**Automatic feed laser fabric cutter**

**Who needs it and why**
- Garment, upholstery and leather workshops cut from rolls up to 1600 mm wide.
- Most orders repeat one piece, up to 700 mm wide.
- Staff take pieces off at the front while new cloth comes in. They work in a controlled laser area and wear eyewear.

**Cutting**
- Field 1600 x 1000 mm, every point reachable.
- A laser source rated 130 W behind each cut.
- 400 mm/s cutting, 800 mm/s engraving across the width, 3 m/s² or more.
- On repeat pieces, at least 1.5 times the output of one such beam.
- Position repeats within 0.2 mm.
- Cloth, leather, nonwovens, and foam to 25 mm.

**Feeding**
- The next metre arrives within 6 s.
- The bed carries 30 kg, spread evenly, 700 to 900 mm above the floor.

**Fitting in**
- At most 2.7 m wide, 2.6 m deep and 1.4 m high when closed; at most 700 kg.
- The owner rolls it into place on a level floor.
- 220 V single phase, 16 A, 2.5 kW at most.
- The customer's extractor moves 0.35 m³/s through a 150 mm hose. Smoke must go down and the cloth must lie flat.
- Water hoses of 8 mm bore, air hose 6 mm outside.
- 5 to 40 °C, with lint in the air.

**Safety and service**
- Lost cooling water or an opened laser enclosure cuts the laser. Nothing restarts by itself.
- Mains and feed drive are behind locks. Hands feeding cloth at the rear cannot reach moving drive parts.
- A laser source can be changed on site without dismantling the frame.

**Making it**
- 200 a year, by a sheet-metal and machining shop.
- No moulds or press tools; a small team assembles with hand tools.

**Design reasoning**

**What the brief asks of the machine**

Three loads matter. The gantry must start and stop hard, the bed must drag loaded cloth, and the frame must hold long light paths in line. I size the motion for 4 m/s², above the 3 asked. Open access at the front rules out a hood over the bed.

**The main choices**

| Question | Chosen | Alternatives and why they lose |
|---|---|---|
| 1.5 times the output | Two heads on one belt, 780 mm apart, each with a 130 W tube | One head would need 600 mm/s and about 195 W. Two gantries need a second beam and a second set of drives. |
| Moving the cloth | Wire mesh loop on edge chains | Cloth pulled over a fixed grid leaves its cut pieces behind. A mesh driven by rubber rollers alone can wander. |
| Laser tubes | Fixed in a box across the rear, light led by mirrors | On the gantry, two 3.7 kg tubes add half to its 15 kg and drag water and 28 kV along. |
| Driving the gantry's sides | One motor and a cross shaft | Two open-loop steppers can lose steps separately and rack the gantry. |
| Support under the cut | Slats 1 mm thick at 80 mm pitch | A perforated plate would catch the beam just under the cloth. |

On 20 m of cutting, one head takes 50 s plus 5 s of feed. Two heads take 25 + 5 s, so output rises 1.8 times. The lenses sweep from -802 to 22 mm and from -22 to 802 mm, which covers the full width.

**Gantry: force needed and force available**

A 24-tooth pulley moves the belt 72 mm a turn. Driven directly, a 200-step motor would move 0.36 mm a step, more than the allowed 0.2. A 24:72 belt stage brings this to 0.12 mm, before microstepping.

- **Y:** gantry and heads weigh about 15 kg, and the rotor acts like another 10 kg. At 4 m/s² that is 100 N, plus about 35 N of drag: 135 N. The 3 N m motor still gives 1.1 N m at 1000 rpm (400 mm/s): 1.1 x 3 / 0.0115 m, less a tenth, is 260 N.
- **X:** about 55 N is needed, mostly drag. The 1.5 N m motor gives 0.45 N m at 2000 rpm (800 mm/s), or about 100 N.

The Y reducer sits near the middle, so both 12 mm shaft runs are about equally long. At 135 N each twists by some 0.05 mm at the belt, and the gantry stays square.

Size 15 rails run on aluminium extrusions, each against a ridge. The X beam is 60 x 40 mm and spans 1944 mm between the Y rails. With rail and cable tray it weighs 4.5 kg/m and sags about 0.6 mm, ignoring the rail's stiffness; the two heads add up to 0.2 mm.

**Bed, feed and suction**

The bed load (300 N), mesh and chains (330 N) and suction (about 110 N) give 740 N. At a friction of 0.4 and a sprocket radius of 50.7 mm, the roller needs 15 N m. A geared stepper and a 15:25 chain stage deliver 30 N m at 225°/s. One roller turn moves 317.5 mm, so the mesh runs at 198 mm/s.

The slats stand on three 20 x 50 x 2 bearers. The middle one takes 5/8 of the 300 N and bends 0.7 mm. The field reaches over the front roller, so a sloping steel nose keeps light off its rubber.

Each feed roller's bearings slide from -5 to +25 mm. The front roller alone takes up more than a pair of chain links, so a stretched loop can be shortened.

The lower run slides on phenolic strips. Between screws 540 mm apart, polyethylene would outgrow its steel rail by about 2 mm from 20 to 40 °C and buckle; phenolic outgrows it by about 0.1 mm.

Funnel, girders and baffles close the space under the bed. At 0.35 m³/s, air moves through the 150 mm duct at 20 m/s and carries the smoke off. Scraps that pass the mesh but are too heavy for the air fall into a drawer.

**Light and focus**

Each tube has its own path of three mirrors, one path along each side. From the tube to the head's mirror, the light travels about 0.85 to 2.8 m. Each lens tube slides 40 mm in its sleeve, and the nozzle rises to 42 mm above the mesh. The bridge that keeps cloth down lifts to 30.5 mm, so 25 mm foam passes.

**Materials and processes at 200 a year**

| Pieces | Material | Process and what it asks |
|---|---|---|
| Posts, rails, sills | S235 hollow section, mostly 80 x 80 x 2 | Sawn, drilled, welded; straight cuts |
| Side girders | DC01, 3 mm | Laser, folded; one open section |
| Doors, covers, tube box | DC01, 1.2 mm | Laser, folded; flanges give stiffness at 9.4 kg/m² |
| Slat grid | DC01 slats, S235 bearers | Laser, welded, phosphated; the mesh would wear paint off |
| Feed rollers | S235 tube and stubs, rubber sleeve | Sawn, turned, welded in a jig |
| Wear strips | Phenolic laminate | Sawn, countersunk |
| Gantry beams | 6063-T6 | Extruded, sawn; the rail is the drill jig |
| Plates, blocks, head parts | Mostly 6061-T6 | Laser, milled or turned, anodised |
| Drive shafts | C45 | Turned and ground, or cut from ground bar |
| Tube saddles | Acetal | Milled; split for tube changes |

The beams need two extrusion dies. Turning the Y profile end for end gives the other side.

**Bought parts and wiring**

Guides, belts, chains, bearings, motors, tubes, optics and controls are bought. Most electrics share one plate behind the right-hand doors; the second laser supply lies on the rear floor. A roof and the funnel keep lint off, and a filter fan cools the bay.

One drag chain serves the gantry and one serves each head. High-voltage leads have cable holes of their own.

Stop button, key switch, lid switch and water-flow switch are in series with the contactor coil. A relay holds the coil only after the key is turned to start, so clearing a fault restarts nothing.

**Assembly and service**

1. Weld and coat the base; fit electrics, wear strips and slat grid.
2. Fit the rollers, close the mesh, bolt on the tube box.
3. Set the Y beams parallel, then fit drive, gantry and heads.
4. Fit tubes and mirrors, align the light, close the covers.

To change a tube, unlock the lid, swing it up 90° on gas springs, and free the hoses, leads and four saddle-cap screws.

**Check against the brief**

The model that follows does not have the changes named below yet. It must not be released without the chain guards and the arm-door switches; the current limit can be set at the first power test.

- **Field:** met; 1604 x 1004 mm of lens travel.
- **Laser power:** met, each tube is rated 130 W; what the mirrors and lens leave of it at the cloth is to be measured.
- **Speeds and acceleration:** met by calculation, 260 N against 135 and 100 N against 55, but engraving is missed in part: it runs below 800 mm/s in the first and last 80 mm of a head's sweep. The buyer must say whether that will do, since a run-up outside the field would drive the nozzles into the edge guards unless bed and gantry are made wider.
- **Output:** met, about 1.8 times on repeat pieces; 700 mm fits the 780 mm spacing.
- **Repeatability:** to be tested; there are no encoders.
- **Materials, foam:** clearance met; cut quality to be tested.
- **Feed:** met, about 5 s a metre.
- **Bed:** met; 30 kg, 804 mm high.
- **Size:** met; about 2.40 x 2.29 x 1.22 m with the mesh at full take-up.
- **Mass:** estimated at 550 kg, to be weighed.
- **Rolling:** met; four 200 kg castors carry it once the feet are wound up.
- **Supply:** missed at full load; 2 x 900 W + 504 W + about 95 W is 2.4 kW, or 11 A, before the losses of the power supplies. At 90% efficiency that makes 2.4 / 0.9 = 2.7 kW. The tube current must be limited until the measured draw is within 2.5 kW, which may cost cutting speed.
- **Hoses:** sizes met; the 150 mm hose passes through a 164 mm hole in the left rear door, since the duct ends just behind it.
- **Smoke and flat cloth:** to be tested; I expect about 70 Pa under a covered bed.
- **Temperature and lint:** strips met by calculation; the rest to be tested.
- **Laser cut-off, restart, locks:** met in the layout for the tube box, restart and locks; missed at the arms, which also enclose the light: their doors are locked but have no switch. Each needs one, in series with the lid switch. Interlocks are tested on every machine.
- **Rear chains:** missed in part; guards cover the rear sprockets, but the edge chains can be touched in the 100 to 125 mm between guard and tube box. On each side a fixed cover must run beneath the sliding rear guard and the pressure roller to the edge guard under the tube box. The roller's end collars must be made thinner, since they now leave no gap above the chains.
- **Source change:** met.
- **Tooling:** met; no moulds or press tools, but two extrusion dies.

I accept these weak spots. The open bed scatters light, so the controlled area is essential. Pieces wider than one head's 824 mm sweep need the second head unclamped from the belt and parked, which keeps the first head short of the right edge. Beam sag and the long light paths may change the cut across the field. Not acceptable is the chain entry at the front: the edge guards end 40 mm behind the front sprockets' axis, within reach of hands taking off pieces. Each front sprocket needs a guard carried by its bearing slide, so that it follows the take-up; a copy of the rear ones would run into the arm's nose.

design.py (build123d, millimetres) builds the pieces and their assembly, and ends with product, the parts list, where each made piece names the folder of its shop programs. Its other words: bodies: what moves as one, the first standing still; joins: how the copies of a body hold; joints: a tree, each at 0 in the pose drawn; stops: copies that meet at the end of a range; loops: pins that close a linkage; couples: gears, screws, belts and cables; cables: drawn only; order: each copy with the way it comes from, and how far; show: about six seconds of the product at work; carries: the load of its use; yearly: how many are made in a year; spec: the ratings, loads, sizes and flows of such a product; drives: what moves each axis; tools: tool points with their payload; tolerances: datums, sizes and fits that matter, by piece. Part 1 of 7:

FILE: design.py
"""Open-top conveyor CO2 laser cutter for cloth: field 1600 x 1000, two heads with a 130 W tube each, three stepper axes."""

import math
from functools import cache
from typing import NamedTuple

from build123d import *


SIDES = (-1, 1)  # left and right

# Stock
THIN, SHEET, PLATE, BRACKET_T, THICK_PLATE = 1, 1.2, 3, 5, 6
TUBE_WALL, TUBE_CORNER, VENT_D = 2, 4, 4
CLEARANCE = {3: 3.4, 4: 4.5, 5: 5.5, 6: 6.6, 10: 11}
PITCH = {3: 0.5, 4: 0.7, 5: 0.8, 6: 1, 10: 1.5, 16: 2}
CLINCH_HOLE = {3: 4.2, 4: 5.4, 5: 6.4}
CLINCH_BODY = {3: (6.3, 1.5), 4: (7.9, 2), 5: (8.7, 2)}
WASHER = {4: (9, 0.8, 4.3), 5: (10, 1, 5.3), 6: (12, 1.6, 6.4)}  # ISO 7089: diameter, thickness, bore
NYLON_NUT = {4: (7, 5), 5: (8, 6.2), 6: (10, 7)}  # ISO 10511: flats, height
RIVET_NUT, LOCK_WASHER = (7, 12), (10, 0.6)  # M5: diameter and length
LEAD_IN, COVER_RADIUS = 0.5, 3

# Base cabinet
BAY, POST = 900, 80  # half the clear width between the sides
BASE_X, BASE_D, BASE_Z, BASE_TOP = BAY + POST, 2060, 105, 620
POST_X, FOOT_PLATE_T, SILL_H = BAY + POST / 2, 20, 100
FLOOR_Z, HEAD_RAIL_Z = BASE_Z + POST, 520
SIDE_OPENING = (BASE_D - 4 * POST) / 3
UPRIGHT_Y = [POST / 2 + k * (POST + SIDE_OPENING) for k in range(4)]
SIDE_DOOR_Y = [y + (POST + SIDE_OPENING) / 2 for y in UPRIGHT_Y[:3]]
CROSS_RAIL_Y = [UPRIGHT_Y[k] for k in (0, 2, 3)]  # middle and rear rails
FOOT_THREAD, FOOT_D = 16, 110
FOOT_RUBBER, FOOT_STUD_TOP = 12, 135
CASTOR_Y, CASTOR_PAD, CASTOR_HOLES = (265, BASE_D - 265), (68, 100, 8), (46, 66)
CASTOR_D, CASTOR_H, CASTOR_TRAIL = 75, 94, 25
CASTOR_RACE, CASTOR_CROWN, KINGPIN = (50, 6), (56, 15), (12, 20)  # diameters, and depths under the pad; shank and head
ROOF_Z, ROOF_Y, ROOF_APRON, ROOF_NOTCH, ROOF_WINDOW, ROOF_WINDOW_Y = HEAD_RAIL_Z + POST, 1390, 91, 55, (23, 190), 1885

# Doors
DOOR_FLANGE, DOOR_GAP, DOOR_TOP_GAP = 25, 1.5, 3
DOOR_DEPTH, DOOR_PIN_IN = SHEET + DOOR_FLANGE, SHEET + DOOR_FLANGE / 2
MAGNET, DOOR_STOP, DOOR_STOP_EYE, DOOR_STOP_ASIDE, DOOR_STOP_LAP = (20, DOOR_FLANGE, 10), (36, 55, 22), 42, 68, 24
DOOR_PIN_D, DOOR_PIN_HOLE, BOLT_NOTCH = 6, 9, 8
LATCH, LATCH_DROP = (90, 26), 55
END_LATCH_X, SIDE_LATCH_X, ARM_LATCH_Y = (-735, 0, 735), (-180, 180), (200, 1045)
SIDE_LATCHES = (SIDE_LATCH_X, SIDE_LATCH_X, (0,))  # from the front door to the rear one
VENT_X, VENT_Z, VENT_RINGS, VENT_SLOT, VENT_EYE = 420, 350, (16, 30, 44), 8, 10
FAN_HOLE, FAN_FILTER, FAN_DEPTH, FAN_PLATE_W = 92, (110, 22), 32, 140

# Side girders
DECK_Z, BODY_X, NOSE_Y = 802, 1145, -122
GIRDER_W, GIRDER_H, GIRDER_L = BODY_X - BAY, DECK_Z - BASE_TOP, BASE_D - NOSE_Y - 2 * PLATE
GIRDER_Y = (NOSE_Y + BASE_D) / 2
GIRDER_FOOT, GIRDER_LIP, SKIRT_FOOT, SKIRT_TOP, SKIRT_LAP = 122, 66, 132, 140, 47
SLOPE_L = math.hypot(GIRDER_W - SKIRT_FOOT, SKIRT_TOP)
SLOPE = Vector(GIRDER_W - SKIRT_FOOT, 0, SKIRT_TOP) / SLOPE_L
SKIRT_KNEE = (SKIRT_FOOT + SHEET * (1 - SLOPE.X) / SLOPE.Z, -SHEET)
NOTCH_W, NOTCH_H, GIRDER_VENT = 78, 90, (1360, 778, 8)  # vent: y, z and diameter
RIB_Y, RIB_HOLE_D = (420, 950, 1370), 70
SKIRT_SCREW_Y, SKIRT_SCREW_DOWN, SKIRT_FOOT_SCREW_X = (545, 735, 1285, 1445, 2010), 55, 1005
ROCKER, ROCKER_SPOTS = (22, 30), ((-60, 108), (-30, 70), (0, 108), (30, 70))  # y, and down the slope
STOP_SPOT, KEY_SPOT, USB_SPOT, GLAND_SPOT, PANEL_HOLE_D = (245, 105), (310, 85), (355, 85), (1710, 105), 22.5
BOND_SPOT = (640, 105)  # earth stud of the switches' skirt
STOP_HEAD = [(29, 0), (29, 6), (20, 6), (20, 11), (40, 11), (40, 16), (30, 20), (0, 21)]
USB_HEAD = [(27, 0), (26, 2.5), (16, 2.5), (16, 1), (0, 1)]
KEY_HEAD = [(27, 0), (26, 4), (14, 4), (14, 6), (0, 6)]
GLAND_HEAD = [(27, 0), (27, 5), (24, 5), (24, 18), (18, 23), (10, 23)]
CABLE_HOLE_D, FOOT_HOLE_X, FOOT_HOLE_Y = 35, 935, (300, 560, 1190, 1440, 1520, 1630)
DECK_HOLES = ((1030, -70), (1082, 480), (1020, 1245), (1010, 1400), (1010, 1560))

# Conveyor
MESH_W, MESH_T, MESH_WIRE, MESH_STRANDS = 1700, 1.5, 7.5, 5
ROLLER_D, ROLLER_TUBE_D, ROLLER_WALL, ROLLER_L = 100, 90, 3, 1670
ROLLER_Z, ROLLER_IN = DECK_Z - ROLLER_D / 2, 32.5  # the loop is 360 pitches long
ROLLER_Y = (NOSE_Y + ROLLER_IN, BASE_D - ROLLER_IN)
STUB_ROOT_D, STUB_D, JOURNAL_D, STUB_BLEND = 30, 25, 20, 1
STUB_SHOULDER_X, STUB_IN, STUB_STEP, STUB_OUT = 842, 130, 73, 118
DISC_T, DISC_PITCH, PLUG_WELD_D = 8, 114, 8
STUB_FIT, JOURNAL_FIT = STUB_D - 0.02, JOURNAL_D - 0.02  # they slide into the sprockets and bearing inserts
KEYS, KEY_L, KEY_START = {25: (8, 7, 4), 20: (6, 6, 3.5)}, 40, 4  # DIN 6885 A, by the shaft: width, height, depth in the shaft
CHAIN_PITCH, CHAIN_H, CHAIN_PLATE, CHAIN_ROLLER_D = 12.7, 11.8, 1.6, 8.5  # ISO 606 08B
SPROCKET_L, TOOTH_W, BIG_TEETH, SMALL_TEETH = 22, 7, 25, 15
SPROCKET_HUB, SPROCKET_BORE = {BIG_TEETH: 60, SMALL_TEETH: 42}, {BIG_TEETH: STUB_D, SMALL_TEETH: JOURNAL_D}
EDGE_CHAIN_X, CHAIN_INNER = STUB_SHOULDER_X + SPROCKET_L - TOOTH_W / 2, TOOTH_W / 2 + 0.05
PILLOW_X, PILLOW_H, PILLOW_HOLES = BAY + NOTCH_W / 2, 30.2, 52  # UCPA204
TAKE_UP = (-5, 25)  # each pillow block slides outward by this much: 58 of loop at the front roller, where two pitches are 25.4
SLIDE, SLIDE_HOLES, SLIDE_SCREW_IN, SEAT_Z, SEAT_WALL, JACK_L = (44, 66, 90), 26, 63, 700, PILLOW_H + 76, 110
NOTCH_L = ROLLER_IN - PLATE + SEAT_WALL + BRACKET_T
FLANGE_HOLES, FLANGE_T, FLANGE_CENTRE = 90, 11, 15  # UCFL204
INSERT = [(29.5, -12.7), (29.5, -5), (38, -5), (38, 5), (29.5, 5), (29.5, 18.3)]  # UC204
IDLE_D, IDLE_WALL, IDLE_PLUG, IDLE_SHOULDER_X, IDLE_JOURNAL = 50, 2.5, 30, 904, 36
IDLE_PLUG_D, IDLE_NECK = IDLE_D - 2 * IDLE_WALL - 0.2, IDLE_SHOULDER_X - ROLLER_L / 2
CHAIN_COLLAR = (IDLE_D + MESH_T - CHAIN_H - 0.1, 36)  # the plates of an edge chain run on it
TENSION_Y, TENSION_Z, PRESSURE_Y = (50, 1798), 668.5, 1815
PRESSURE_Z = DECK_Z + MESH_T + IDLE_D / 2
CRADLE, CRADLE_EAR, CRADLE_HOLES, CRADLE_X = (20, 76, 75), 12, 60, 915
FEED_Y, FEED_Z, FEED_X, FEED_SLOT = 1704, 430, 846, 16  # the drive chain is 92 pitches long
LEDGE, DECK_PANEL_H, DECK_FOOT, DECK_RADIUS, DECK_PANELS, DECK_L = (70, 30), 32, 25, 4, 2, sum(TENSION_Y)
DECK_PANEL_L, DECK_SCREW_X, DECK_HOLE_D, DECK_HOLE_PITCH = 308, 841, 12, 60
GRID_Y, GRID_BEARER, GRID_EDGE_T, GRID_PLAY, GRID_SCREW_PITCH = (25, DECK_L - DECK_PANELS * DECK_PANEL_L - 1), (20, 50), 2, 2, 570
SLATS, SLAT_PITCH, SLAT_LEAD, SLAT_FOOT = 19, 80, 12, 20
DECK_NOSE_W, DECK_NOSE = 1650, [(-60, 27), (-18, 0), (20, 0)]  # tip, knee and heel
RETURN_RAIL, WEAR_T, WEAR_SUNK, WEAR_SINK_D, WEAR_SCREW_X = (20, 30), 10, 0.5, 12.2, (-810, -270, 270, 810)
GRID_BEARER_Y = (POST - RETURN_RAIL[0] / 2, sum(GRID_Y) / 2, GRID_Y[1] - GRID_BEARER[0])
RETURN_Y = (*GRID_BEARER_Y, TENSION_Y[1] - RETURN_RAIL[0])  # in the shade of the grid's bearers, and by the rear roller
RETURN_Z = TENSION_Z - IDLE_D / 2 - MESH_T - WEAR_T
GUARD_X, GUARD_STRIP, GUARD_PAD_X, GUARD_H, GUARD_LIP, GUARD_L, GUARD_SCREW_PITCH = 846, (822, 856), 875, 14, 8, 1400, 540
REAR_GUARD_X, REAR_GUARD_Y, REAR_GUARD_DROP, GUARD_SPACER = (GUARD_X, 1005), (1860, 2092), 200, (10, 12, 5.3)
REAR_GUARD_SCREWS = ((913, 1895), (992, 1895), (992, 2040))
BRIDGE, BRIDGE_T, BRIDGE_Y, BRIDGE_RAMP, BRIDGE_DIP = (75, 28), 2, 968, 30, 6
BRIDGE_POST, BRIDGE_POST_X, BRIDGE_SCREW_UP, BRIDGE_LIFT = (30, 22, 46), 840, 12, 24  # it stands 6.5 to 30.5 over the mesh

# Suction funnel, scrap drawer and exhaust
FUNNEL_Y = (POST, UPRIGHT_Y[2] - POST / 2)
FUNNEL_TOP = BASE_TOP + 16
FUNNEL = [(BAY, FUNNEL_TOP), (BAY, 577), (190, 340), (190, 316)]
BAFFLE, BAFFLE_GAP = (106, 20), 2
DRAWER, DRAWER_Y, DRAWER_PLAY, DRAWER_GUIDE_H = (420, 1240, 125), 690, 3, 160
DUCT_D, DUCT_Z, DUCT_END_X, DUCT_STAY_X, DUCT_STAY = 150, 425, -950, -780, (120, 40)

# Arms
TOP_Z, NOSE_Z, KNEE_Y, WALL_Y, ARM_RIM = 1200, 1158, 78, 1280, 30
HOOD_W, HOOD_X, HOOD_FLANGE, HOOD_HOLES, HOOD_SCREW_Z = GIRDER_W - 2 * SHEET, BAY + GIRDER_W / 2, 70, 190, 1147
STILE_W, STILE_SCREW_X, STILE_SCREW_Z = 60, 1100, (890, 1110)
HOOD_LINE = [(WALL_Y, TOP_Z - DECK_Z), (KNEE_Y, TOP_Z - DECK_Z), (NOSE_Y, NOSE_Z - DECK_Z), (NOSE_Y, 0)]
ARM_SILL, ARM_LINTEL, ARM_LINTEL_Y = (40, 50), (DOOR_FLANGE, DOOR_FLANGE), (100, 1260)
ARM_SILL_Y = (NOSE_Y + 10, WALL_Y - 10)
ARM_DOOR_Y, ARM_DOOR_Z, ARM_DOOR_KNEE = (-75, 1245), (DECK_Z + ARM_SILL[1], 1145), (80, 1113)
ARM_SCREW_X, ARM_SCREW_Y = 1114, (0, 640, 1200)
TOUCH, TOUCH_HOLE, TOUCH_SCREEN, TOUCH_UP = (205, 165), (188, 146), (138, 92), 95
KNOB_X, KNOB_Y, METER_X, METER_Y, METER, METER_HOLE = (940, 1046), 150, (972, 1072), 215, (79, 43), (75, 39)
KNOB_HEAD = [(28, 0), (28, 4), (25, 4), (23, 20), (0, 20)]
SIGN, SIGN_T, SIGN_Z, STICKER, STICKER_X = (156, 190), 0.5, 982, (205, 30), 25

# Tube box
BOX_X, BOX_D, BOX_FLOOR_Z, BOX_RIM, BOX_END_RIM = (-BODY_X, 1250), 480, 852, 25, 35
BOX_L, BOX_MID_X, BOX_H = BOX_X[1] - BOX_X[0], sum(BOX_X) / 2, TOP_Z - DECK_Z
BOX_Y, CLOTH_SLOT, BOX_FOOT, BOX_FOOT_X, BOX_SCREW_PITCH = WALL_Y + BOX_D / 2, 1760, 50, 1078, 380
LID_GAP, LID_DEPTH, LID_REST, LID_OPEN = 3, 25, 40, 90
LOCK_X, LOCK_Z, LOCK_D, LOCK_L, LOCK_NUT_H, LOCK_PLUG_D, LOCK_SQUARE = (-1060, 1165), 1150, 19, 32, 4, 12, 7  # a lock behind each gas spring
LOCK_REACH, LOCK_STUD, LOCK_TURN, CAM_T, CAM_OFF = 36, (5, 12), 90, 2, LOCK_L + 0.1
BEARER, DOUBLER = 40, (60, 200, 60)
GAS_X, GAS_ARM, GAS_L, GAS_STROKE, GAS_TUBE, GAS_ROD, GAS_EYE = (-1090, 1175), 150, 525, 220, (18, 258), (8, 243), (16, 22, 5)  # gas springs 8/18, beside the lid's end flanges
LUG_W, LUG_H, LUG_FOOT, LUG_PIN_UP, LUG_OFF, LUG_STUD_L = 40, 30, 28, 17.5, 3, 18
HINGE_X, HINGE_W, HINGE_LEAF, HINGE_T, HINGE_HOLES = [BOX_MID_X + k * 1045 for k in (-1, 0, 1)], 60, 22, 6, (36, 14)
HINGE_Y = WALL_Y + BOX_RIM + LID_GAP / 2
LAMP_L, LAMP_Z, LAMP_CLIP_X = 1220, 1100, 410
LAMP = (22, 32, 4)  # height, depth, stand-off
WALL_HOLE_D, WALL_HOLES = 14, ((660, 1125), (215, 1000), (1035, 930), (1035, 1110))  # lamp, motor, air, meters: x and z
BULKHEAD_L, BARB_D, BARB_L, WATER_HOSE_D, AIR_HOSE_D, BOOT = 22, 9, 20, 12, 6, (18, 38, 10.1)  # hoses 8 x 12 and 4 x 6
BULKHEAD_X, BULKHEAD_Z, BULKHEAD_D, LID_SWITCH_X = (1140, 1085, 1035), 930, 14, 1055
BULKHEAD_NUT_H, FLOW_SWITCH_L, FLOW_SEAL, FLOW_SEAL_SQUEEZE = 5, 70, (13.5, 2, 7), 0.4
FLOW_SOCKET = BULKHEAD_L - SHEET - BULKHEAD_NUT_H + FLOW_SEAL[1] - FLOW_SEAL_SQUEEZE

# Light path
LASER_Z, LASER_HOLE_D, LENS_Y, HEAD_X = 995, 26, 555, (-190, 590)
LASER_X = (-1010, 965)  # each head has a path of its own; the right one runs inside the X reducer
TUBE_D, TUBE_L, TUBE_X, TUBE_Y, TAPE_T, TAPE_SQUEEZE = 80, 1650, (-900, 855), (1480, 1630), 2, 0.5
TUBE_CAP, TUBE_NECK = (40, 25), 44
SADDLE_X, SADDLE, SADDLE_LOW, SADDLE_EAR, SADDLE_HOLES, SADDLE_FOOT_HOLES = (-520, 370), (20, 136), 85, 15, 118, 60
SADDLE_SCREW_DOWN, SADDLE_FOOT_SCREW_X = 65, -27
BLOCK_W, BLOCK_REACH, BLOCK_GAP, BLOCK_BORE, BLOCK_HOLES = 45, 23, 3, 16, (-15, 17)
MIRROR_D, MIRROR_T, MIRROR_LIP, MIRROR_PLATE, MIRROR_THREAD, RING_T = 25, 3, 1.5, (48, 10), 27, 4
MIRROR_BACK = MIRROR_PLATE[1] - MIRROR_LIP
MIRROR_SEAT_D, MIRROR_EYE = MIRROR_D + 0.2, 22
RING_NOSE = MIRROR_BACK - MIRROR_T - RING_T
ADJUSTERS, SPRING_Y, SPRING_L, SPRING_D, SPRING_WIRE = ((-19, -16), (-19, 16), (20, 0)), 18, 11, 5.3, 0.6
ADJUSTER_L, THUMB_L, SPRING_FREE, SPRING_COILS = 22, 12, 15, 7
RING_EYE, MIRROR_RING_PINS, LENS_RING_PINS, LENS_RING_NOSE = 14, (20, 2), (17.5, 1.5), 2  # pins: pitch and diameter of the holes for a pin spanner
MOUNT_DROP, MOUNT_FOOT, MOUNT_WINDOW, MOUNT_POSTS, MOUNT_POST_OUT = 32, 32, (34, 22), 30, 21
MOUNT_POST_FLATS, MOUNT_POST_STUD, MOUNT_POST_TAP, BEARER_Z = 8, 7, 10, 898
HEAD_SHELF, HEAD_EYE, HEAD_COUNTERBORE, SHELF_HOLES = (50, 8), 18, 6, 30
UPRIGHT_T, UPRIGHT_Z, UPRIGHT_HOLES = 8, (915, 1015), 46
CARRIAGE_T, CARRIAGE_H, CARRIAGE_L, CARRIAGE_HOLES = 2, 45, 77, (70, 105)
SLEEVE_D, SLEEVE_L, SLEEVE_FLANGE, SLEEVE_PCD, THUMB_UP = 34, 65, (48, 3), 41, 10
LENS_TUBE_D, LENS_TUBE_L, LENS_THREAD, LENS_D, LENS_T, LENS_UP = 25, 83, 22, 20, 2, 13
LENS_TUBE_FIT, FOCUS_FLAT_OFF, LENS_TUBE_BORE, LENS_SEAT_D, LENS_THREAD_L = LENS_TUBE_D - 0.06, 11.5, 17, LENS_D + 0.2, LENS_UP - 1.5
NOZZLE_D, NOZZLE_TIP, NOZZLE_L, NOZZLE_CONE, NOZZLE_THREAD_L, NOZZLE_GAP = 26, 5, 30, 16, 6, 8
NOZZLE_BORE, NOZZLE_STEP, NOZZLE_THROAT, NOZZLE_EYE, NOZZLE_LIP, NOZZLE_ANGLE = 14, NOZZLE_CONE + 1, 12, 2.5, 0.5, 60
NOZZLE_SLANT = 2 * math.tan(math.radians(NOZZLE_ANGLE / 2))  # the inner cone's diameter grows by this much a mm
NOZZLE_RELIEF = (20.4, 2)
AIR_PORT, AIR_PITCH, AIR_PORT_UP = 9.73, 0.907, 23  # G1/8
ELBOW_X, ELBOW_H, NEEDLE_KNOB = 16, 24, (9, 34, 40)
FOCUS_RANGE = (-6, 34)

# Guides: size 15 profile rail with HGH15CA blocks, on extruded beams
RAIL, RAIL_PITCH, RAIL_END, RAIL_GRIP, BLOCK, BLOCK_H, BLOCK_PITCH = 15, 60, 20, 9.7, (34, 61), 28, 26
BEAM_W, BEAM_WALL, BEAM_TOP, BEAM_BOTTOM, Y_BEAM_H, X_BEAM_H = 60, 3, 6, 5, 75, 40  # walls
TOE_X, TOE_BEAD = 838, (15, 6)  # the toe of a Y beam roofs the edge chain; its bead takes the guard's screws
RIDGE, DOWEL, DOWEL_SPOTS = 2.5, (8, 12), ((-20, 10), (20, 55))  # a rail lies against the ridge; dowels ISO 2338 m6 in H7
RAIL_LINE, BELT_LINE, ACCESS_LINE, ACCESS_D = 20, -15, 2.5, 11  # across a beam, from its middle
SETTING_HOLE = 7  # round an M5 screw: each Y beam shifts 1 either way, to set the rails parallel
Y_BEAM_X, Y_BEAM_Y, Y_BEAM_L, Y_BEAM_HOLES = 952, 40, 1220, (150, 470, 790, 1110)
X_BEAM_Y, X_BEAM_L, X_BEAM_HOLES = 645, 1970, (15, 50)
FIELD_X, FIELD_Y, OVERRUN = (-800, 800), (-50, 950), 2  # the buffers stand just outside the field
X_RANGE, Y_RANGE = ([edge + s * OVERRUN - at for s, edge, at in zip(SIDES, field, lenses)] for field, lenses in ((FIELD_X, HEAD_X), (FIELD_Y, 2 * [LENS_Y])))
Y_BLOCK_Y, Y_CLAMP_Y, Y_RAIL_L, X_RAIL_L = (695, 760), 765, 1140, 1675  # a rail runs on 5 beyond each stop
END_PLATE_T, END_PLATE_X, END_PLATE_Y, HEAD_PLATE, HEAD_PLATE_Y = 8, (920, 994), (612, 792), (60, 8), (45, 157)
Y_TOP = DECK_Z + Y_BEAM_H
END_PLATE_Z = Y_TOP + BLOCK_H
X_TOP = END_PLATE_Z + END_PLATE_T + X_BEAM_H
HEAD_PLATE_Z = X_TOP + BLOCK_H
SHELF_Z = LASER_Z - BLOCK_REACH - HEAD_SHELF[1]
BUFFER_D, BUFFER_T, BUFFER_BUSH = 22, 5.5, (10, 21, 6.4)  # the rubber overhangs the end of the rail
SENSOR, SENSOR_HOLES, SENSOR_LEAD = (36, 18, 12), 22, 10  # a sensor trips some 9 before its buffer

# Belts: HTD 3M, 15 wide; 24 mm of travel a motor turn
BELT_PITCH, BELT_W, BELT_T, PULLEY_TEETH, WHEEL_TEETH, PULLEY_W, PULLEY_HUB = 3, 15, 1.4, 24, 72, 20, 8
PULLEY_R, WHEEL_R, PULLEY_UP, IDLER_ALONG = 11.1, 34, 13.5, 58
JAW, JAW_HOLES, PAD_T = (43.5, 29, 8), (36, 22), 2
JAW_GROOVE, JAW_GROOVE_X = (2, 1.2), [(k + 0.5) * BELT_PITCH for k in range(-6, 6)]
FORK, FORK_CHEEK, FORK_BACK, FORK_LOW, FORK_HOLES, FORK_SLOT_X, ANCHOR_X = (-38, 9, 30, 20), 4.5, -15, 12, 16, -27, -50
FORK_STEP_X, FORK_TRAVEL, IDLER_PIN_HOLE = FORK_BACK - 4, 6, 5.1  # the pin is set with retaining compound
SHAFT_D, SHAFT_Y, SHAFT_Z, BEARING = 12, 1230, Y_TOP + PULLEY_UP, (12, 28, 8)  # bearing 6001
INNER_RING_D, SHAFT_SPACER = 17.1, (16, BEAM_W / 2 + BELT_LINE - PULLEY_W / 2, SHAFT_D + 0.1)
SHAFT_BLOCK, SHAFT_BLOCK_DOWN, SHAFT_BLOCK_HOLES = (50, 72, 14), 50, (30, 40)
REDUCER_T, REDUCER_CENTRES, REDUCER_BELT, REDUCER_PILOT = 10, 90, -25, 2
MOTOR_SLOT, FLAT, FLAT_L, DIMPLE_D, COUPLING_GAP = 6, 0.5, 6, 4.1, 6  # a new reducer belt passes through the gap between the shafts
CARTRIDGE_D, CARTRIDGE_L, CARTRIDGE_FLANGE, CARTRIDGE_PCD, CARTRIDGE_LIP, CARTRIDGE_EYE = 35, 35, (52, 6), 44, 3, 22
CARTRIDGE_DEPTH = CARTRIDGE_L - CARTRIDGE_LIP + 0.2  # end float for the bearings
BEARING_SEATS = (-REDUCER_PILOT, CARTRIDGE_L - CARTRIDGE_LIP - BEARING[2])
COLLAR_D, COLLAR = 15, (BEARING_SEATS[0] + BEARING[2], BEARING_SEATS[1])
Y_REDUCER_X, Y_SHAFT_ENDS, X_REDUCER_X, X_PULLEY_OUT, COUPLING = 45, (-82, 77), 1022, 50, (32, 46)
X_SHAFT_ENDS = (REDUCER_BELT - PULLEY_W / 2 - PULLEY_HUB - 1, X_PULLEY_OUT + PULLEY_W / 2 + PULLEY_HUB + 1)
Y_PLATE_EDGE_HOLES, X_PLATE_EDGE_HOLES = (-10, 35, 138), 34
MOTOR_57, MOTOR_86 = (57, 47.14, 38.1, 8), (86, 69.6, 73, 14)  # frame, hole square, pilot, shaft
MOTOR_L, MOTOR_FLANGE, MOTOR_SHAFT_L = {86: 80, 57: 76}, {86: 10, 57: 5}, 32
GEARBOX_L, FEED_MOTOR_L = 75, 118

# Drag chains
DRAG_H, DRAG_W, DRAG_END_HOLES, TRAY, TRAY_RADIUS, TRAY_X, TRAY_Z = 20, 28, 16, (38, 29, 15), 2, (-975, 915), X_TOP - 33
X_DRAG_Y, X_DRAG_FIXED_X, X_DRAG_LOOP_X, DRAG_SCREW_X, HOSE_SAG_Z = 695, (-150, -30), (-610, 790), -12, 870
Y_DRAG_X, Y_DRAG_FIXED_Y, Y_DRAG_MOVING_Y, Y_DRAG_LOOP_Y = 1082, 570, 680, 960
DRAG_MIDDLE, TEE_RUN = PLATE + DRAG_H / 2 + 0.5, 38
DRAG_STRAND, DRAG_CORNERS, HOSE_BOW = 9, (13, 11), ((46, 105, 10), (42, 70, 48), (36, 25, 42), (32, 8, -20))

# Electrical plate in the right bay
PANEL, PANEL_T, PANEL_FLANGE, PANEL_X, PANEL_Y = (1220, 310), 2, 30, 740, 700
TAB_SCREW, TAB_W, TAB_FOOT = (585, 285), (30, 45), (36, 8)  # the screw's place on the plate; widths of arm and foot; the foot's length, and the height of its fold
TAB_REACH = HEAD_RAIL_Z - FLOOR_Z - SHEET - TAB_SCREW[1]
UNITS = {  # width, height, depth, and places on the plate
    "Laser supply": ((325, 180, 95), [(425, 165)]),
    "Motor supply": ((115, 215, 50), [(172, 165)]),
    "Driver": ((53, 150, 97), [(70, 180), (-5, 180), (-80, 180)]),
    "Controller": ((180, 120, 30), [(-240, 215)]),
    "Logic supply": ((97, 129, 30), [(-410, 215)]),
    "Mains filter": ((50, 70, 35), [(-530, 235)]),
}
REAR_SUPPLY_SPOT = (700, 1530)  # the second tube's supply lies on the floor of the rear bay
BOARD, BOARD_SPOT, BOARD_HOLES, STANDOFF_L = (100, 70, 1.6), (-250, 75), [(x, y) for x in (-45, 0, 45) for y in (-30, 30)], 10
BOARD_TERMINALS = {
    **dict(zip(("supply", "stop", "enable", "lid", "laser", "contactor", "controller", "start"), [(x, y) for y in (28, -28) for x in (-31, -14, 14, 31)])),
    "loop": (-43, 0), "flow": (43, 0),
}
STRIP_H, STRIP_IN, UNIT_EAR = 8, 14, 2
DIN_SPOT, DIN_L, DIN_HOLES, EARTH_SPOT, EARTH_STUD_L = (-490, 85), 190, 170, (-580, 165), 12
DIN_H, DIN_T = 7.5, 1
DIN_UNITS = {"Breaker": ((36, 80, 70), -52), "Contactor": ((45, 75, 85), -5), "Terminal block": ((50, 56, 40), 48)}  # size, place along the rail

UP, DOWN, LEFT, RIGHT, FRONT, BACK = (0, 0, 1), (0, 0, -1), (-1, 0, 0), (1, 0, 0), (0, -1, 0), (0, 1, 0)
ON_FLOOR, HANGING = (Align.CENTER, Align.CENTER, Align.MIN), (Align.CENTER, Align.CENTER, Align.MAX)


def seat(x, y, z, way=UP, across=None):
    """A place whose z points along way."""
    return Plane((x, y, z), x_dir=across, z_dir=way).location


def grid(dx, dy, z=0):
    """Four places at the corners of a rectangle."""
    return [Pos(i * dx / 2, j * dy / 2, z) for i in SIDES for j in SIDES]


def ring(pcd, z=0, first=0):
    """Three places on a pitch circle."""
    return [Rot(0, 0, first + 120 * k) * Pos(pcd / 2, 0, z) for k in range(3)]


def on(places, spots):
    return [place * spot for place in places for spot in spots]


def on_slope(side, y, down, out=SHEET):
    """A place on the sloping underside of a girder, down from its upper edge."""
    p = Vector(BODY_X, y, BASE_TOP + SKIRT_TOP) - SLOPE * down + Vector(SLOPE.Z, 0, -SLOPE.X) * out
    return seat(side * p.X, y, p.Z, (side * SLOPE.Z, 0, -SLOPE.X), BACK)


def facing(x, y, z, way):
    """An upright place: z along way, y up."""
    return seat(x, y, z, way, Vector(UP).cross(Vector(way)))


FLIP = Rot(180, 0, 0)
YZ = Plane.YZ.location
BEHIND = Pos(0, 0, -SHEET) * FLIP

# Places in the machine
POST_AT = [Pos(s * POST_X, y, BASE_Z + FOOT_PLATE_T) for s in SIDES for y in UPRIGHT_Y[::3]]
FOOT_AT = [Pos(p.position.X, p.position.Y, 0) for p in POST_AT]
CASTOR_AT = [Pos(s * POST_X, y, BASE_Z - CASTOR_PAD[2]) * Rot(0, 0, turn) for s in SIDES for y, turn in zip(CASTOR_Y, (0, 180))]
CASTOR_AXLE = seat(0, -CASTOR_TRAIL, CASTOR_D / 2 - CASTOR_H, RIGHT)
GIRDER_AT = {s: Pos(s * BAY, GIRDER_Y, BASE_TOP) for s in SIDES}
HOOD_AT = {s: Pos(s * HOOD_X, 0, DECK_Z) for s in SIDES}
ARM_SILL_AT = {s: Pos(s * (BODY_X - SHEET - ARM_SILL[0] / 2), 0, DECK_Z + ARM_SILL[1] / 2) for s in SIDES}
FLOOR_AT = Pos(0, BASE_D / 2, FLOOR_Z)
ROOF_AT = Pos(0, ROOF_Y, ROOF_Z)
FAN_AT = facing(VENT_X, DOOR_DEPTH, VENT_Z, FRONT)
STILE_AT = [facing(s * (BODY_X - SHEET), WALL_Y - SHEET / 2, DECK_Z, (0, s, 0)) for s in SIDES]
FRONT_WALL_AT, REAR_WALL_AT = Pos(0, WALL_Y, DECK_Z), Pos(0, WALL_Y + BOX_D, DECK_Z)
BOX_FLOOR_AT = Pos(BOX_MID_X, BOX_Y, BOX_FLOOR_Z)
BOX_FOOT_AT = [Pos(s * BOX_FOOT_X, BOX_Y, DECK_Z + BOX_FOOT / 2) for s in SIDES]
DOUBLER_AT = facing(Y_REDUCER_X - REDUCER_T / 2, WALL_Y + SHEET, BOX_FLOOR_Z + SHEET, BACK)
LID_AT = Pos(BOX_MID_X, BOX_Y, TOP_Z) * FLIP
LOCK_AT = [facing(x, WALL_Y + BOX_D, LOCK_Z, BACK) for x in LOCK_X]
LOCK_STUD_AT = on(LOCK_AT, [Pos(0, LOCK_REACH, -BOX_RIM - LID_GAP) * FLIP])
HINGE_AT = [Pos(x, HINGE_Y, TOP_Z + HINGE_T) for x in HINGE_X]
HINGE_LINE = HINGE_AT[1].position
LID_PIN = Vector(0, HINGE_Y + GAS_ARM, TOP_Z - SHEET - LUG_PIN_UP)
OPEN_PIN, FLOOR_PIN_Z = HINGE_LINE + (LID_PIN - HINGE_LINE).rotate(Axis.X, LID_OPEN), BOX_FLOOR_Z + SHEET + LUG_PIN_UP
FLOOR_PIN = Vector(0, OPEN_PIN.Y + math.sqrt(GAS_L**2 - (OPEN_PIN.Z - FLOOR_PIN_Z) ** 2), FLOOR_PIN_Z)  # the springs are fully out when the lid is open
GAS_WAY = (LID_PIN - FLOOR_PIN).normalized()
GAS_ROD_AT, GAS_TUBE_AT = ([seat(x, pin.Y, pin.Z, way, RIGHT) for x in GAS_X] for pin, way in ((FLOOR_PIN, GAS_WAY), (LID_PIN, -GAS_WAY)))
LUG_AT = [seat(x - LUG_OFF - PLATE, pin.Y, pin.Z, RIGHT, way) for pin, way in ((FLOOR_PIN, BACK), (LID_PIN, FRONT)) for x in GAS_X]
NOSE_WAY = Vector(0, KNEE_Y - NOSE_Y, TOP_Z - NOSE_Z).normalized()
TOUCH_AT = seat(*(Vector(HOOD_X, NOSE_Y, NOSE_Z) + NOSE_WAY * TOUCH_UP), Vector(RIGHT).cross(NOSE_WAY), RIGHT)
KNOB_AT, METER_AT = [Pos(x, KNOB_Y, TOP_Z) for x in KNOB_X], [Pos(x, METER_Y, TOP_Z) for x in METER_X]
ROCKER_AT, KEY_AT, USB_AT = [on_slope(1, *p) for p in ROCKER_SPOTS], on_slope(1, *KEY_SPOT), on_slope(1, *USB_SPOT)
STOP_AT, GLAND_AT = on_slope(1, *STOP_SPOT), on_slope(1, *GLAND_SPOT)
LAMP_CLIP_AT = [facing(s * LAMP_CLIP_X, WALL_Y, LAMP_Z, FRONT) for s in SIDES]
BULKHEAD_AT = [facing(x, WALL_Y + BOX_D, BULKHEAD_Z, BACK) for x in BULKHEAD_X]
FLOW_SWITCH_AT = BULKHEAD_AT[0] * Pos(0, 0, -SHEET - BULKHEAD_NUT_H)
WALL_BUSH_AT = [seat(x, WALL_Y, z, FRONT) for x, z in WALL_HOLES]
GIRDER_BUSH_AT = [*(Pos(FOOT_HOLE_X, y, BASE_TOP + PLATE) for y in FOOT_HOLE_Y), *(Pos(x, y, DECK_Z) for x, y in DECK_HOLES)]
FLOOR_BUSH_AT = [Pos(x, y, BOX_FLOOR_Z + SHEET) for x, y in DECK_HOLES[3:]]
LID_SWITCH_AT = facing(LID_SWITCH_X, WALL_Y + BOX_D - SHEET, TOP_Z - 40, FRONT)

END_DOOR_AT = [facing(0, 0, FLOOR_Z, BACK), facing(0, BASE_D, FLOOR_Z, FRONT)]
SIDE_DOOR_AT = [facing(s * BASE_X, y, BASE_Z + SILL_H, (-s, 0, 0)) for s in (1, -1) for y in SIDE_DOOR_Y]
ARM_DOOR_AT = {s: facing(s * BODY_X, 0, ARM_DOOR_Z[0], (-s, 0, 0)) for s in SIDES}
END_DOOR_H, SIDE_DOOR_H, ARM_DOOR_H = HEAD_RAIL_Z - FLOOR_Z, BASE_TOP - BASE_Z - SILL_H, ARM_DOOR_Z[1] - ARM_DOOR_Z[0]
SIDE_DOORS = ("Side door-1", "Side door-2", "Rear side door-1", "Side door-3", "Side door-4", "Duct door-1")
DOORS = [  # name, place, height of the opening, pins and latches along it
    *[(f"End door-{k + 1}", at, END_DOOR_H, END_LATCH_X, END_LATCH_X) for k, at in enumerate(END_DOOR_AT)],
    *[(name, at, SIDE_DOOR_H, SIDE_LATCH_X, xs) for name, at, xs in zip(SIDE_DOORS, SIDE_DOOR_AT, 2 * SIDE_LATCHES)],
    *[(name, ARM_DOOR_AT[s], ARM_DOOR_H, *2 * [[-s * y for y in ARM_LATCH_Y]]) for s, name in zip(SIDES, ("Left arm door-1", "Right arm door-1"))],
]
LATCH_AT = [at * Pos(x, height - LATCH_DROP) for _, at, height, _, xs in DOORS for x in xs]
DOOR_PIN_AT = [at * seat(x, SHEET, DOOR_PIN_IN, FRONT) for _, at, _, xs, _ in DOORS for x in xs]
DOOR_STOP_AT = [at * Pos(x - math.copysign(DOOR_STOP_ASIDE, x), height + DOOR_STOP_LAP * ("arm" in name), DOOR_DEPTH) for name, at, height, xs, _ in DOORS for x in xs]


def door_fittings():
    """Each door with the numbers of its pins and stops."""
    first = 1
    for name, at, _, xs, _ in DOORS:
        yield name, at, range(first, first + len(xs))
        first += len(xs)


def latches_of(door):
    return [k for k, name in enumerate((name for name, *_, xs in DOORS for _ in xs), 1) if name == door]


MAGNET_AT = [DOOR_STOP_AT[numbers[1] - 1] * Pos(0, -DOOR_STOP_EYE) * FLIP for _, _, numbers in door_fittings()]


def across(x, y, z, side=1):
    """A place on a roller or shaft: z outward along it, x up."""
    return seat(side * x, y, z, (side, 0, 0), UP)


STUB_AT = [across(STUB_SHOULDER_X, y, ROLLER_Z, s) for y in ROLLER_Y for s in SIDES]
DISC_AT = on(STUB_AT, [Pos(0, 0, ROLLER_L / 2 - STUB_SHOULDER_X - DISC_T - k * DISC_PITCH) for k in (0, 1)])
SPROCKET_AT = [*STUB_AT, STUB_AT[3] * Pos(0, 0, SPROCKET_L)]
FEED_AT = seat(FEED_X, FEED_Y, FEED_Z, RIGHT, BACK)
FEED_SPROCKET_AT = across(STUB_SHOULDER_X + SPROCKET_L, FEED_Y, FEED_Z)
PILLOW_AT = [seat(s * PILLOW_X, y, ROLLER_Z, (-s, 0, 0), Vector(way).cross(Vector(-s, 0, 0))) for y, way in zip(ROLLER_Y, (FRONT, BACK)) for s in SIDES]
SEAT_AT = [Pos(s * PILLOW_X, y, SEAT_Z) * Rot(0, 0, turn) for y, turn in zip(ROLLER_Y, (0, 180)) for s in SIDES]  # y points inward
JACK_AT = on(SEAT_AT, [facing(0, PILLOW_H, ROLLER_Z - SEAT_Z, FRONT)])
IDLE_AXES = [*((y, TENSION_Z) for y in TENSION_Y), (PRESSURE_Y, PRESSURE_Z)]
IDLE_STUB_AT = [across(ROLLER_L / 2, y, z, s) for y, z in IDLE_AXES for s in SIDES]
FLANGE_AT = [seat(s * (BAY + PLATE), y, TENSION_Z, (s, 0, 0), BACK) for y in TENSION_Y for s in SIDES]
INSERT_AT = [*PILLOW_AT, *on(FLANGE_AT, [Pos(0, 0, FLANGE_CENTRE) * Rot(0, 0, -90)])]
CRADLE_AT = [facing(s * CRADLE_X - CRADLE[0] / 2, PRESSURE_Y, DECK_Z, RIGHT) for s in SIDES]
DECK_PANEL_AT = [Pos(0, DECK_L - DECK_PANEL_L * (k + 0.5), DECK_Z - DECK_PANEL_H) for k in range(DECK_PANELS)]
GRID_AT = Pos(0, 0, DECK_Z - DECK_PANEL_H)
GRID_EDGE_AT = [GRID_AT * Pos(s * DECK_SCREW_X, sum(GRID_Y) / 2) * Rot(0, 0, 90 - 90 * s) for s in SIDES]
SLAT_AT = [GRID_AT * Pos((k - SLATS // 2) * SLAT_PITCH, 0) * YZ for k in range(SLATS)]
LEDGE_AT = {s: Pos(s * (BAY - LEDGE[0] / 2), DECK_L / 2, DECK_Z - DECK_PANEL_H - LEDGE[1] / 2) for s in SIDES}
REAR_GUARD_AT = Pos(0, 0, DECK_Z + GUARD_SPACER[1])
GUARD_SPACER_AT = [Pos(s * x, y, DECK_Z) for s in SIDES for x, y in REAR_GUARD_SCREWS]
GUARD_AT = [Pos(s * GUARD_X, Y_BEAM_Y + Y_BEAM_L / 2, DECK_Z + GUARD_H - SHEET) * Rot(0, 0, 90 - 90 * s) for s in SIDES]
BRIDGE_AT = Pos(0, BRIDGE_Y, DECK_Z + GUARD_H)
BRIDGE_POST_AT = [BRIDGE_AT * Pos(s * BRIDGE_POST_X, 0) for s in SIDES]
RETURN_AT = [Pos(0, y, RETURN_Z) for y in RETURN_Y]
BAFFLE_AT = [Pos(0, y + s * (IDLE_D / 2 + BAFFLE_GAP), DECK_Z - DECK_PANEL_H) * Rot(0, 0, 90 + 90 * s) for s, y in zip(SIDES, TENSION_Y)]


class Guide(NamedTuple):
    """A beam with its rail and belt. Its place is the middle of its top at the idler's end; y runs along it."""

    at: Location
    side: int
    length: float
    height: float
    rail_l: float
    stops: tuple
    pulley: float
    holes: tuple
    sensor: float | None

    def rail(self):
        return Pos(self.side * RAIL_LINE, sum(self.stops) / 2)

    def buffers(self):
        return [Pos(self.side * RAIL_LINE, stop + s * BUFFER_D / 2) for s, stop in zip(SIDES, self.stops)]

    def fork(self):
        return Pos(self.side * BELT_LINE, IDLER_ALONG) * Rot(0, 0, 90)

    def belt(self):
        return seat(self.side * BELT_LINE, IDLER_ALONG, PULLEY_UP, RIGHT, BACK)

    def feet(self):
        return [Pos(self.side * ACCESS_LINE, y, BEAM_BOTTOM - self.height) for y in self.holes]

    def sensor_seat(self):
        return facing(self.side * BEAM_W / 2, self.sensor, 2 - SENSOR[1] / 2, (self.side, 0, 0))


Y_STOPS = tuple(y + reach + s * BLOCK[1] / 2 - Y_BEAM_Y for s, y, reach in zip(SIDES, Y_BLOCK_Y, Y_RANGE))
X_STOPS = tuple(x + reach + s * BLOCK[1] / 2 + X_BEAM_L / 2 for s, x, reach in zip(SIDES, HEAD_X, X_RANGE))
LEFT_Y, RIGHT_Y = (Guide(Pos(s * Y_BEAM_X, Y_BEAM_Y, Y_TOP), s, Y_BEAM_L, Y_BEAM_H, Y_RAIL_L, Y_STOPS, SHAFT_Y - Y_BEAM_Y, Y_BEAM_HOLES, sensor) for s, sensor in zip(SIDES, (None, Y_STOPS[1] - SENSOR_LEAD)))
ACROSS_X = Guide(Pos(-X_BEAM_L / 2, X_BEAM_Y, X_TOP) * Rot(0, 0, -90), 1, X_BEAM_L, X_BEAM_H, X_RAIL_L, X_STOPS, X_BEAM_L / 2 + X_REDUCER_X, (*X_BEAM_HOLES, *(X_BEAM_L - y for y in X_BEAM_HOLES)), X_STOPS[1] - SENSOR_LEAD)
GUIDES = (LEFT_Y, RIGHT_Y, ACROSS_X)
FORK_AT = [g.at * g.fork() for g in GUIDES]
IDLER_AT = on(FORK_AT, [seat(0, 0, PULLEY_UP, BACK, RIGHT)])
BUFFER_AT = [g.at * p for g in GUIDES for p in g.buffers()]
SENSOR_AT = [g.at * g.sensor_seat() for g in GUIDES[1:]]
Y_BLOCK_AT = [Pos(s * (Y_BEAM_X + RAIL_LINE), y, Y_TOP) for s in SIDES for y in Y_BLOCK_Y]
X_BLOCK_AT = [Pos(x, X_BEAM_Y - RAIL_LINE, X_TOP) * Rot(0, 0, 90) for x in HEAD_X]
CLAMP_AT = [*(Pos(s * (Y_BEAM_X + BELT_LINE), Y_CLAMP_Y, END_PLATE_Z) * Rot(0, 0, 90) for s in SIDES), *(Pos(x, X_BEAM_Y - BELT_LINE, HEAD_PLATE_Z) for x in HEAD_X)]
END_PLATE_AT = {s: Pos(s * Y_BEAM_X, X_BEAM_Y, END_PLATE_Z) for s in SIDES}
DOWEL_AT = [ACROSS_X.at * Pos(x, end - s * y, -X_BEAM_H - END_PLATE_T) for s, end in zip(SIDES, (0, X_BEAM_L)) for x, y in DOWEL_SPOTS]
SHAFT_BLOCK_AT = [facing(s * (Y_BEAM_X - BEAM_W / 2 - SHAFT_BLOCK[2]), SHAFT_Y, SHAFT_Z, (s, 0, 0)) for s in SIDES]
Y_REDUCER_AT = facing(Y_REDUCER_X, SHAFT_Y, SHAFT_Z, RIGHT)
X_REDUCER_AT = facing(X_REDUCER_X, X_BEAM_Y - BELT_LINE + X_PULLEY_OUT, X_TOP + PULLEY_UP, FRONT)
REDUCER_AT = (Y_REDUCER_AT, X_REDUCER_AT)
MOTOR_AT = on(REDUCER_AT, [Pos(0, REDUCER_CENTRES) * FLIP])
MOTOR_PULLEY_AT = on(REDUCER_AT, [Pos(0, REDUCER_CENTRES, REDUCER_BELT)])
WHEEL_AT = on(REDUCER_AT, [Pos(0, 0, REDUCER_BELT) * Rot(0, 180, 0)])
PULLEY_AT = [*(facing(s * (Y_BEAM_X + BELT_LINE), SHAFT_Y, SHAFT_Z, (s, 0, 0)) for s in SIDES), X_REDUCER_AT * Pos(0, 0, X_PULLEY_OUT)]
COUPLING_AT = [Y_REDUCER_AT * Pos(0, 0, end + s * COUPLING_GAP / 2) for s, end in zip(SIDES, Y_SHAFT_ENDS)]
HALF_SHAFT_AT = [across(s * (Y_REDUCER_X + end) + COUPLING_GAP, SHAFT_Y, SHAFT_Z, s) for s, end in zip(SIDES, Y_SHAFT_ENDS)]
BEARING_AT = [*on(REDUCER_AT, [Pos(0, 0, z) for z in BEARING_SEATS]), *on(SHAFT_BLOCK_AT, [Pos(0, 0, SHAFT_BLOCK[2] - BEARING[2])])]
TRAY_AT = Pos(0, X_BEAM_Y + BEAM_W / 2, TRAY_Z)
DRAG_END_AT = [  # x points into the chain
    Pos(Y_DRAG_X, Y_DRAG_FIXED_Y, DECK_Z) * Rot(0, 0, 90),
    Pos(Y_DRAG_X, Y_DRAG_MOVING_Y, END_PLATE_Z + END_PLATE_T) * Rot(0, 0, 90),
    *(
        Pos(x, X_DRAG_Y, z) * Rot(0, 0, 90 - 90 * s)
        for s, fixed, head in zip(SIDES, X_DRAG_FIXED_X, HEAD_X) for x, z in ((fixed, TRAY_Z + SHEET), (head - s * DRAG_SCREW_X, HEAD_PLATE_Z + HEAD_PLATE[1]))
    ),
]
AIR_TEE_AT = Pos(sum(X_DRAG_FIXED_X) / 2, X_DRAG_Y, TRAY_Z + SHEET)

HEAD_TURN = [Rot(0, 0, 90 + 90 * s) for s in SIDES]  # each head faces the light from its own side
HEAD_PLATE_AT, SHELF_AT = ([Pos(x, LENS_Y, z) for x in HEAD_X] for z in (HEAD_PLATE_Z, SHELF_Z))
HEAD_UPRIGHT_AT = on(HEAD_PLATE_AT, [facing(0, HEAD_PLATE_Y[0], 0, FRONT)])

NOZZLE_AT = [Pos(x, LENS_Y, DECK_Z + MESH_T + NOZZLE_GAP) * turn for x, turn in zip(HEAD_X, HEAD_TURN)]
ELBOW_AT = on(NOZZLE_AT, [seat(NOZZLE_D / 2, 0, AIR_PORT_UP, RIGHT, UP)])
LENS_TUBE_AT = [Pos(at.position) * Pos(0, 0, NOZZLE_L) for at in NOZZLE_AT]
THUMB_Z = SHELF_Z - SLEEVE_L + THUMB_UP
FOCUS_FLAT = [THUMB_Z - LENS_TUBE_AT[0].position.Z - reach + s * 2 for s, reach in zip(SIDES, FOCUS_RANGE[::-1])]
MOUNT_AT = [facing(x, y, LASER_Z, (s, back, 0)) for ys, back in ((TUBE_Y, 1), (2 * [LENS_Y], -1)) for s, x, y in zip(SIDES, LASER_X, ys)]  # in the box, then on the gantry
MOUNT_POST_SEATS = [seat(s * MOUNT_POSTS / 2, -MOUNT_DROP, -MOUNT_POST_OUT, BACK, RIGHT) for s in SIDES]
BOX_POST_AT, GANTRY_POST_AT = on(MOUNT_AT[:2], MOUNT_POST_SEATS), on(MOUNT_AT[2:], MOUNT_POST_SEATS)
BOX_POST_L, GANTRY_POST_L = (LASER_Z - MOUNT_DROP - z for z in (BEARER_Z, END_PLATE_Z + END_PLATE_T))
HEAD_BLOCK_AT = [Pos(x, LENS_Y, LASER_Z) * turn for x, turn in zip(HEAD_X, HEAD_TURN)]
MIRROR_TILT = Rot(0, 45, 0)
MIRROR_AT = [*MOUNT_AT, *on(HEAD_BLOCK_AT, [MIRROR_TILT])]
TUBE_AT = [seat(x, y, LASER_Z, (-s, 0, 0), UP) for s, x, y in zip(SIDES, TUBE_X, TUBE_Y)]
SADDLE_AT = [facing(x - SADDLE[0] / 2, y, LASER_Z, RIGHT) for y in TUBE_Y for x in SADDLE_X]
SADDLE_FOOT_AT = [Pos(x - SADDLE[0] / 2, y, BEARER_Z) for y in TUBE_Y for x in SADDLE_X]
BEARER_X = (  # under the first mirrors and the saddles, and beside the Y reducer's doubler
    *((at * Pos(0, 0, -MOUNT_POST_OUT)).position.X for at in MOUNT_AT[:2]), *(at.position.X + SADDLE_FOOT_SCREW_X for at in SADDLE_FOOT_AT[:2]), DOUBLER_AT.position.X + (DOUBLER[0] + BEARER) / 2,
)
BEARER_AT = [Pos(x, BOX_Y, BEARER_Z) for x in BEARER_X]

REAR_SUPPLY_AT = Pos(*REAR_SUPPLY_SPOT, FLOOR_Z + SHEET)
PANEL_AT = facing(PANEL_X, PANEL_Y, FLOOR_Z + SHEET, RIGHT)
UNIT_AT = {name: [PANEL_AT * Pos(*spot, PANEL_T) for spot in spots] for name, (_, spots) in UNITS.items()}
BOARD_AT, DIN_AT = PANEL_AT * Pos(*BOARD_SPOT, STANDOFF_L), PANEL_AT * Pos(*DIN_SPOT, PANEL_T)
TAB_AT = [PANEL_AT * Pos(s * TAB_SCREW[0], y, -PLATE / 2) * Rot(over, 90 - 90 * s, 0) for y, over in ((TAB_SCREW[1], 0), (TAB_REACH, 180)) for s in SIDES]
STANDOFF_AT = [PANEL_AT * Pos(*BOARD_SPOT) * Pos(*hole) for hole in BOARD_HOLES]
EARTH_AT = {
    "Electrical plate": PANEL_AT * Pos(*EARTH_SPOT),
    "Right skirt": on_slope(1, *BOND_SPOT) * FLIP,
    "Floor": Pos(820, 130, FLOOR_Z),
    "Box floor": Pos(1180, 1330, BOX_FLOOR_Z),
    "Right hood": seat(HOOD_X, WALL_Y, HOOD_SCREW_Z, FRONT),
    "Lid": seat(BOX_X[1] - BOX_END_RIM - LID_GAP, 1345, TOP_Z - 15, LEFT),
}
EARTH_STUD_AT = list(EARTH_AT.values())
EARTH_WASHER_AT = [at * Pos(0, 0, SHEET if k else PANEL_T) for k, at in enumerate(EARTH_STUD_AT)]
PLUG_AT = Pos(500, BASE_D + 50) * Rot(0, 0, 90)


class Screws(NamedTuple):
    """Like screws; each seat lies under a head, with z pointing out of the work."""

    standard: str
    d: int
    length: float
    seats: list

    def under(self, grip):
        """Places for the nuts, behind this much metal."""
        return on(self.seats, [Pos(0, 0, -grip) * FLIP])


def rail_seats(length):
    pitches = (length - 2 * RAIL_END) // RAIL_PITCH
    return [Pos(0, (k - pitches / 2) * RAIL_PITCH, RAIL_GRIP) for k in range(pitches + 1)]


def pair(pitch, z=0, x=0):
    return [Pos(x, s * pitch / 2, z) for s in SIDES]


def radial(r, z, way=RIGHT):
    """A seat for a set screw, r from the axis."""
    return seat(way[0] * r, way[1] * r, z, way)


def key_top(d):
    """How far a key stands from the axis of its shaft."""
    _, high, sunk = KEYS[d]
    return d / 2 + high - sunk


CAP, BUTTON, SUNK, HEX, GRUB, COMBI = "ISO4762", "ISO7380", "ISO10642", "ISO4017", "ISO4026", "socket screw with captive washer"
HUB_SCREW_Z = (PULLEY_W + PULLEY_HUB) / 2
SCREWS = {
    "Castor screw": Screws(CAP, 6, 10, on(CASTOR_AT, [p * FLIP for p in grid(*CASTOR_HOLES, -PLATE)])),
    "Skirt screw": Screws(BUTTON, 4, 8, [p for s in SIDES for p in (*(on_slope(s, y, SKIRT_SCREW_DOWN) for y in SKIRT_SCREW_Y), *(seat(s * SKIRT_FOOT_SCREW_X, y, BASE_TOP - SHEET, DOWN) for y in UPRIGHT_Y))]),
    "Deck screw": Screws(BUTTON, 5, 12, on(DECK_PANEL_AT, grid(2 * DECK_SCREW_X, DECK_PANEL_L - 18, SHEET))),
    "Grid screw": Screws(BUTTON, 5, 12, on(GRID_EDGE_AT, [Pos(0, k * GRID_SCREW_PITCH, GRID_EDGE_T) for k in (-1, 0, 1)])),
    "Guard screw": Screws(BUTTON, 4, 8, on(GUARD_AT, [Pos(0, k * GUARD_SCREW_PITCH, SHEET) for k in (-1, 0, 1)])),
    "Rear guard screw": Screws(CAP, 5, 25, on(GUARD_SPACER_AT, [Pos(0, 0, GUARD_SPACER[1] + PLATE)])),
    "Bridge screw": Screws(COMBI, 5, 10, on(BRIDGE_POST_AT, [seat(0, -BRIDGE_T, BRIDGE_SCREW_UP, FRONT)])),
    "Strip screw": Screws(SUNK, 5, 20, on(RETURN_AT, [Pos(x, 0, WEAR_T - WEAR_SUNK) for x in WEAR_SCREW_X])),
    "Pillow screw": Screws(CAP, 10, 16, on(JACK_AT, [p * FLIP for p in pair(PILLOW_HOLES, -BRACKET_T)])),
    "Slide screw": Screws(COMBI, 6, 12, on(SEAT_AT, [Pos(s * SLIDE_HOLES / 2, SLIDE_SCREW_IN, BRACKET_T) for s in SIDES])),
    "Flange bolt": Screws(HEX, 10, 25, on(FLANGE_AT, [Pos(s * FLANGE_HOLES / 2, 0, -PLATE) * FLIP for s in SIDES])),
